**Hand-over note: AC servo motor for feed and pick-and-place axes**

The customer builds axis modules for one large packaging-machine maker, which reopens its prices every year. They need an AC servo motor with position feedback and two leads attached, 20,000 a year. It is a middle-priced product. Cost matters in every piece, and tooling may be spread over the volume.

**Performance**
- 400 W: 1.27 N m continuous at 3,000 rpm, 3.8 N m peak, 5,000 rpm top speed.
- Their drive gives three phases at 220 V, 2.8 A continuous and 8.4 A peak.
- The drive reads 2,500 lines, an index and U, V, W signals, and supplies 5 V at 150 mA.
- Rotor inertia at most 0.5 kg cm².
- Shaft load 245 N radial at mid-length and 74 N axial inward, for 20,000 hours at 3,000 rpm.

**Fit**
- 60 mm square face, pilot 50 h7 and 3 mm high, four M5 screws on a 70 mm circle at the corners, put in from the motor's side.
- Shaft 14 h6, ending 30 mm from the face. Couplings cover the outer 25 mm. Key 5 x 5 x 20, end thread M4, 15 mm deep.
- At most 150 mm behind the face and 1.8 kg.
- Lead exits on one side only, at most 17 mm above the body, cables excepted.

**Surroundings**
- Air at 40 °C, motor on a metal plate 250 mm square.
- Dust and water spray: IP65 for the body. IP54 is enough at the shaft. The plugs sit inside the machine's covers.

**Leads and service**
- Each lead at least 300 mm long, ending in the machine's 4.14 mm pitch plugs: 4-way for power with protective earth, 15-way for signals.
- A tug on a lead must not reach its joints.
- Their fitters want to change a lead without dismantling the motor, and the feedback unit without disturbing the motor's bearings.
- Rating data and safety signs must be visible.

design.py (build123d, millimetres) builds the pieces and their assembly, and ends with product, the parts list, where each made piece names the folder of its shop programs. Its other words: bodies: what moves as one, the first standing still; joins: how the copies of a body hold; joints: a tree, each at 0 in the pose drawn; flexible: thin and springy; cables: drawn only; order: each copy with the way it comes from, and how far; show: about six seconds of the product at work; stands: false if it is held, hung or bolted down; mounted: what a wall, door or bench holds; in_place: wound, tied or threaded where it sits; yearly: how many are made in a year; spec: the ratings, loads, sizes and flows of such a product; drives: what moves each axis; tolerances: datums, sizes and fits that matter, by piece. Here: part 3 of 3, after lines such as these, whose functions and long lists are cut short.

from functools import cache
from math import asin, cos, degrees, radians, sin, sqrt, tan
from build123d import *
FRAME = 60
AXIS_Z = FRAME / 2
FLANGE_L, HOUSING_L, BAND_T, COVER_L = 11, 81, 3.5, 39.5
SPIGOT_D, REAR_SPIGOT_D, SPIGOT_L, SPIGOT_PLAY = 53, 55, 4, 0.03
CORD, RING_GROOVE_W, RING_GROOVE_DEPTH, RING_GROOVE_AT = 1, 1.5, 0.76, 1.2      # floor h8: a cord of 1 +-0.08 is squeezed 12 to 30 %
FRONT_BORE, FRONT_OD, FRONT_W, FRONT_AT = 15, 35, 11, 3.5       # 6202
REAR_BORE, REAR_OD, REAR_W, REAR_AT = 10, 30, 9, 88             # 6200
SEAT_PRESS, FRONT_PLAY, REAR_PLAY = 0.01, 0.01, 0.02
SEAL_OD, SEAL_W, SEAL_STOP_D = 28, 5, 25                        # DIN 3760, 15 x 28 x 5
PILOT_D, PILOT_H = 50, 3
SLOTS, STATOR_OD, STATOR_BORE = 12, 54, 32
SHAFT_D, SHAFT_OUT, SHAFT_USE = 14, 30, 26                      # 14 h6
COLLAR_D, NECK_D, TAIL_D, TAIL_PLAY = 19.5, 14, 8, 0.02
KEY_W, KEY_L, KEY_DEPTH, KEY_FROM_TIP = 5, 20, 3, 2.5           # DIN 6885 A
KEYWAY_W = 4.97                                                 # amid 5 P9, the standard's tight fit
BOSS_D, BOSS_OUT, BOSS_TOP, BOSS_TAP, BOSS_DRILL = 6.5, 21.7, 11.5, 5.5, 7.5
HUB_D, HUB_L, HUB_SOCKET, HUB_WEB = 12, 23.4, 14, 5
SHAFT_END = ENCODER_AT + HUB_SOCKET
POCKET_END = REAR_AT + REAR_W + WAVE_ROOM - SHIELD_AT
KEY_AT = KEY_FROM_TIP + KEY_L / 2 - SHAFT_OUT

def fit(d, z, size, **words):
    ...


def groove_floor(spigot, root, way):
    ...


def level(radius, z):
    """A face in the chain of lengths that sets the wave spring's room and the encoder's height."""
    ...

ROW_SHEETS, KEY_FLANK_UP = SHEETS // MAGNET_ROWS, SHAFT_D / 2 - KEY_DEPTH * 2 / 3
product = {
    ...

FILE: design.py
    "tolerances": {
        "Front flange": {"general": "ISO 2768-mK", "datums": [[PILOT_D / 2 + 2, 0, 0], [PILOT_D / 2, 0, -PILOT_H / 2]], "features": [
            fit(PILOT_D, -PILOT_H / 2, "h7"), fit(SPIGOT_D - SPIGOT_PLAY, FLANGE_L + RING_GROOVE_AT / 2, "h7"), fit(SEAL_OD, 0, "H8"),
            fit(FRONT_OD + FRONT_PLAY, FRONT_AT + FRONT_W / 2, "JS6", position=0.04, ra=0.8),
            groove_floor(SPIGOT_D, FLANGE_L, 1), level(FRONT_OD / 2 - 1, FRONT_AT), level(FRAME / 2 - 1, FLANGE_L)]},
        "Stator housing": {"general": "ISO 2768-mK", "datums": [[FRAME / 2 - 1, 0, 0], [SPIGOT_D / 2, 0, SPIGOT_L]], "features": [
            fit(STATOR_OD, HOUSING_L / 2, "JS7", ra=1.6), fit(SPIGOT_D, SPIGOT_L, "H7"), fit(REAR_SPIGOT_D, HOUSING_L - SPIGOT_L, "H7"),
            level(FRAME / 2 - 1, HOUSING_L)]},
        "Rear shield": {"general": "ISO 2768-mK", "datums": [[FRAME / 2 - 1, 0, 0], [(REAR_SPIGOT_D - SPIGOT_PLAY) / 2, 0, -RING_GROOVE_AT / 2]], "features": [
            fit(REAR_OD + REAR_PLAY, 0, "JS6", position=0.04, ra=0.8), fit(REAR_SPIGOT_D - SPIGOT_PLAY, -RING_GROOVE_AT / 2, "h7"),
            fit(SPIGOT_D - SPIGOT_PLAY, BAND_T + RING_GROOVE_AT / 2, "h8"), groove_floor(REAR_SPIGOT_D, 0, -1), groove_floor(SPIGOT_D, BAND_T, 1),
            level(REAR_OD / 2 - 2, POCKET_END), level(BOSS_OUT - 2.5, BOSS_TOP)]},
        "Encoder cover": {"general": "ISO 2768-mK", "features": [fit(SPIGOT_D, SPIGOT_L, "H8")]},
        "Shaft": {"general": "ISO 2768-fH", "datums": [[COLLAR_D / 2 - 1, 0, FRONT_AT + FRONT_W], [(FRONT_BORE + SEAT_PRESS) / 2, 0, FRONT_AT + FRONT_W / 2]], "features": [
            fit(SHAFT_D, KEY_AT, "h6", ra=0.8), fit(TAIL_D - TAIL_PLAY, SHAFT_END - HUB_SOCKET / 2, "js6", position=0.02, ra=0.8),
            {"at": [0, KEY_FLANK_UP, KEY_AT + KEY_L / 2], "size": [-0.012, 0.018]},      # the keyway's width, 5 P9, and its symmetry
            *[{"at": [side * KEYWAY_W / 2, KEY_FLANK_UP, KEY_AT], "place": 0.02} for side in (-1, 1)],
            fit(FRONT_BORE + SEAT_PRESS, FRONT_AT + FRONT_W / 2, "h5", ra=0.4), fit(REAR_BORE + SEAT_PRESS, REAR_AT + REAR_W / 2, "h5", ra=0.4),
            level(NECK_D / 2 - 1, REAR_AT), level(TAIL_D / 2 - 1, SHAFT_END)]},
    },
    "stands": False,
    "mounted": ["Front flange-1"],
    "spec": {
        "grams": 1400,
        "volts": 220, "watts": 400, "rpm": 3000,      # watts: at the shaft
        "ip": 65,           # of the body; the shaft's lip seal is IP54 and the plugs are open
        "mates": [["Front flange-1", "PCD 70"]],
        "loads": [{"on": "Shaft-1", "newtons": 245, "way": [0, 0, -1], "at": [0, SHAFT_OUT / 2, AXIS_Z]},
                  {"on": "Shaft-1", "newtons": 74, "way": [0, -1, 0], "at": [0, SHAFT_OUT, AXIS_Z]},
                  {"joint": "shaft", "newton_metres": 3.8}],
    },
}
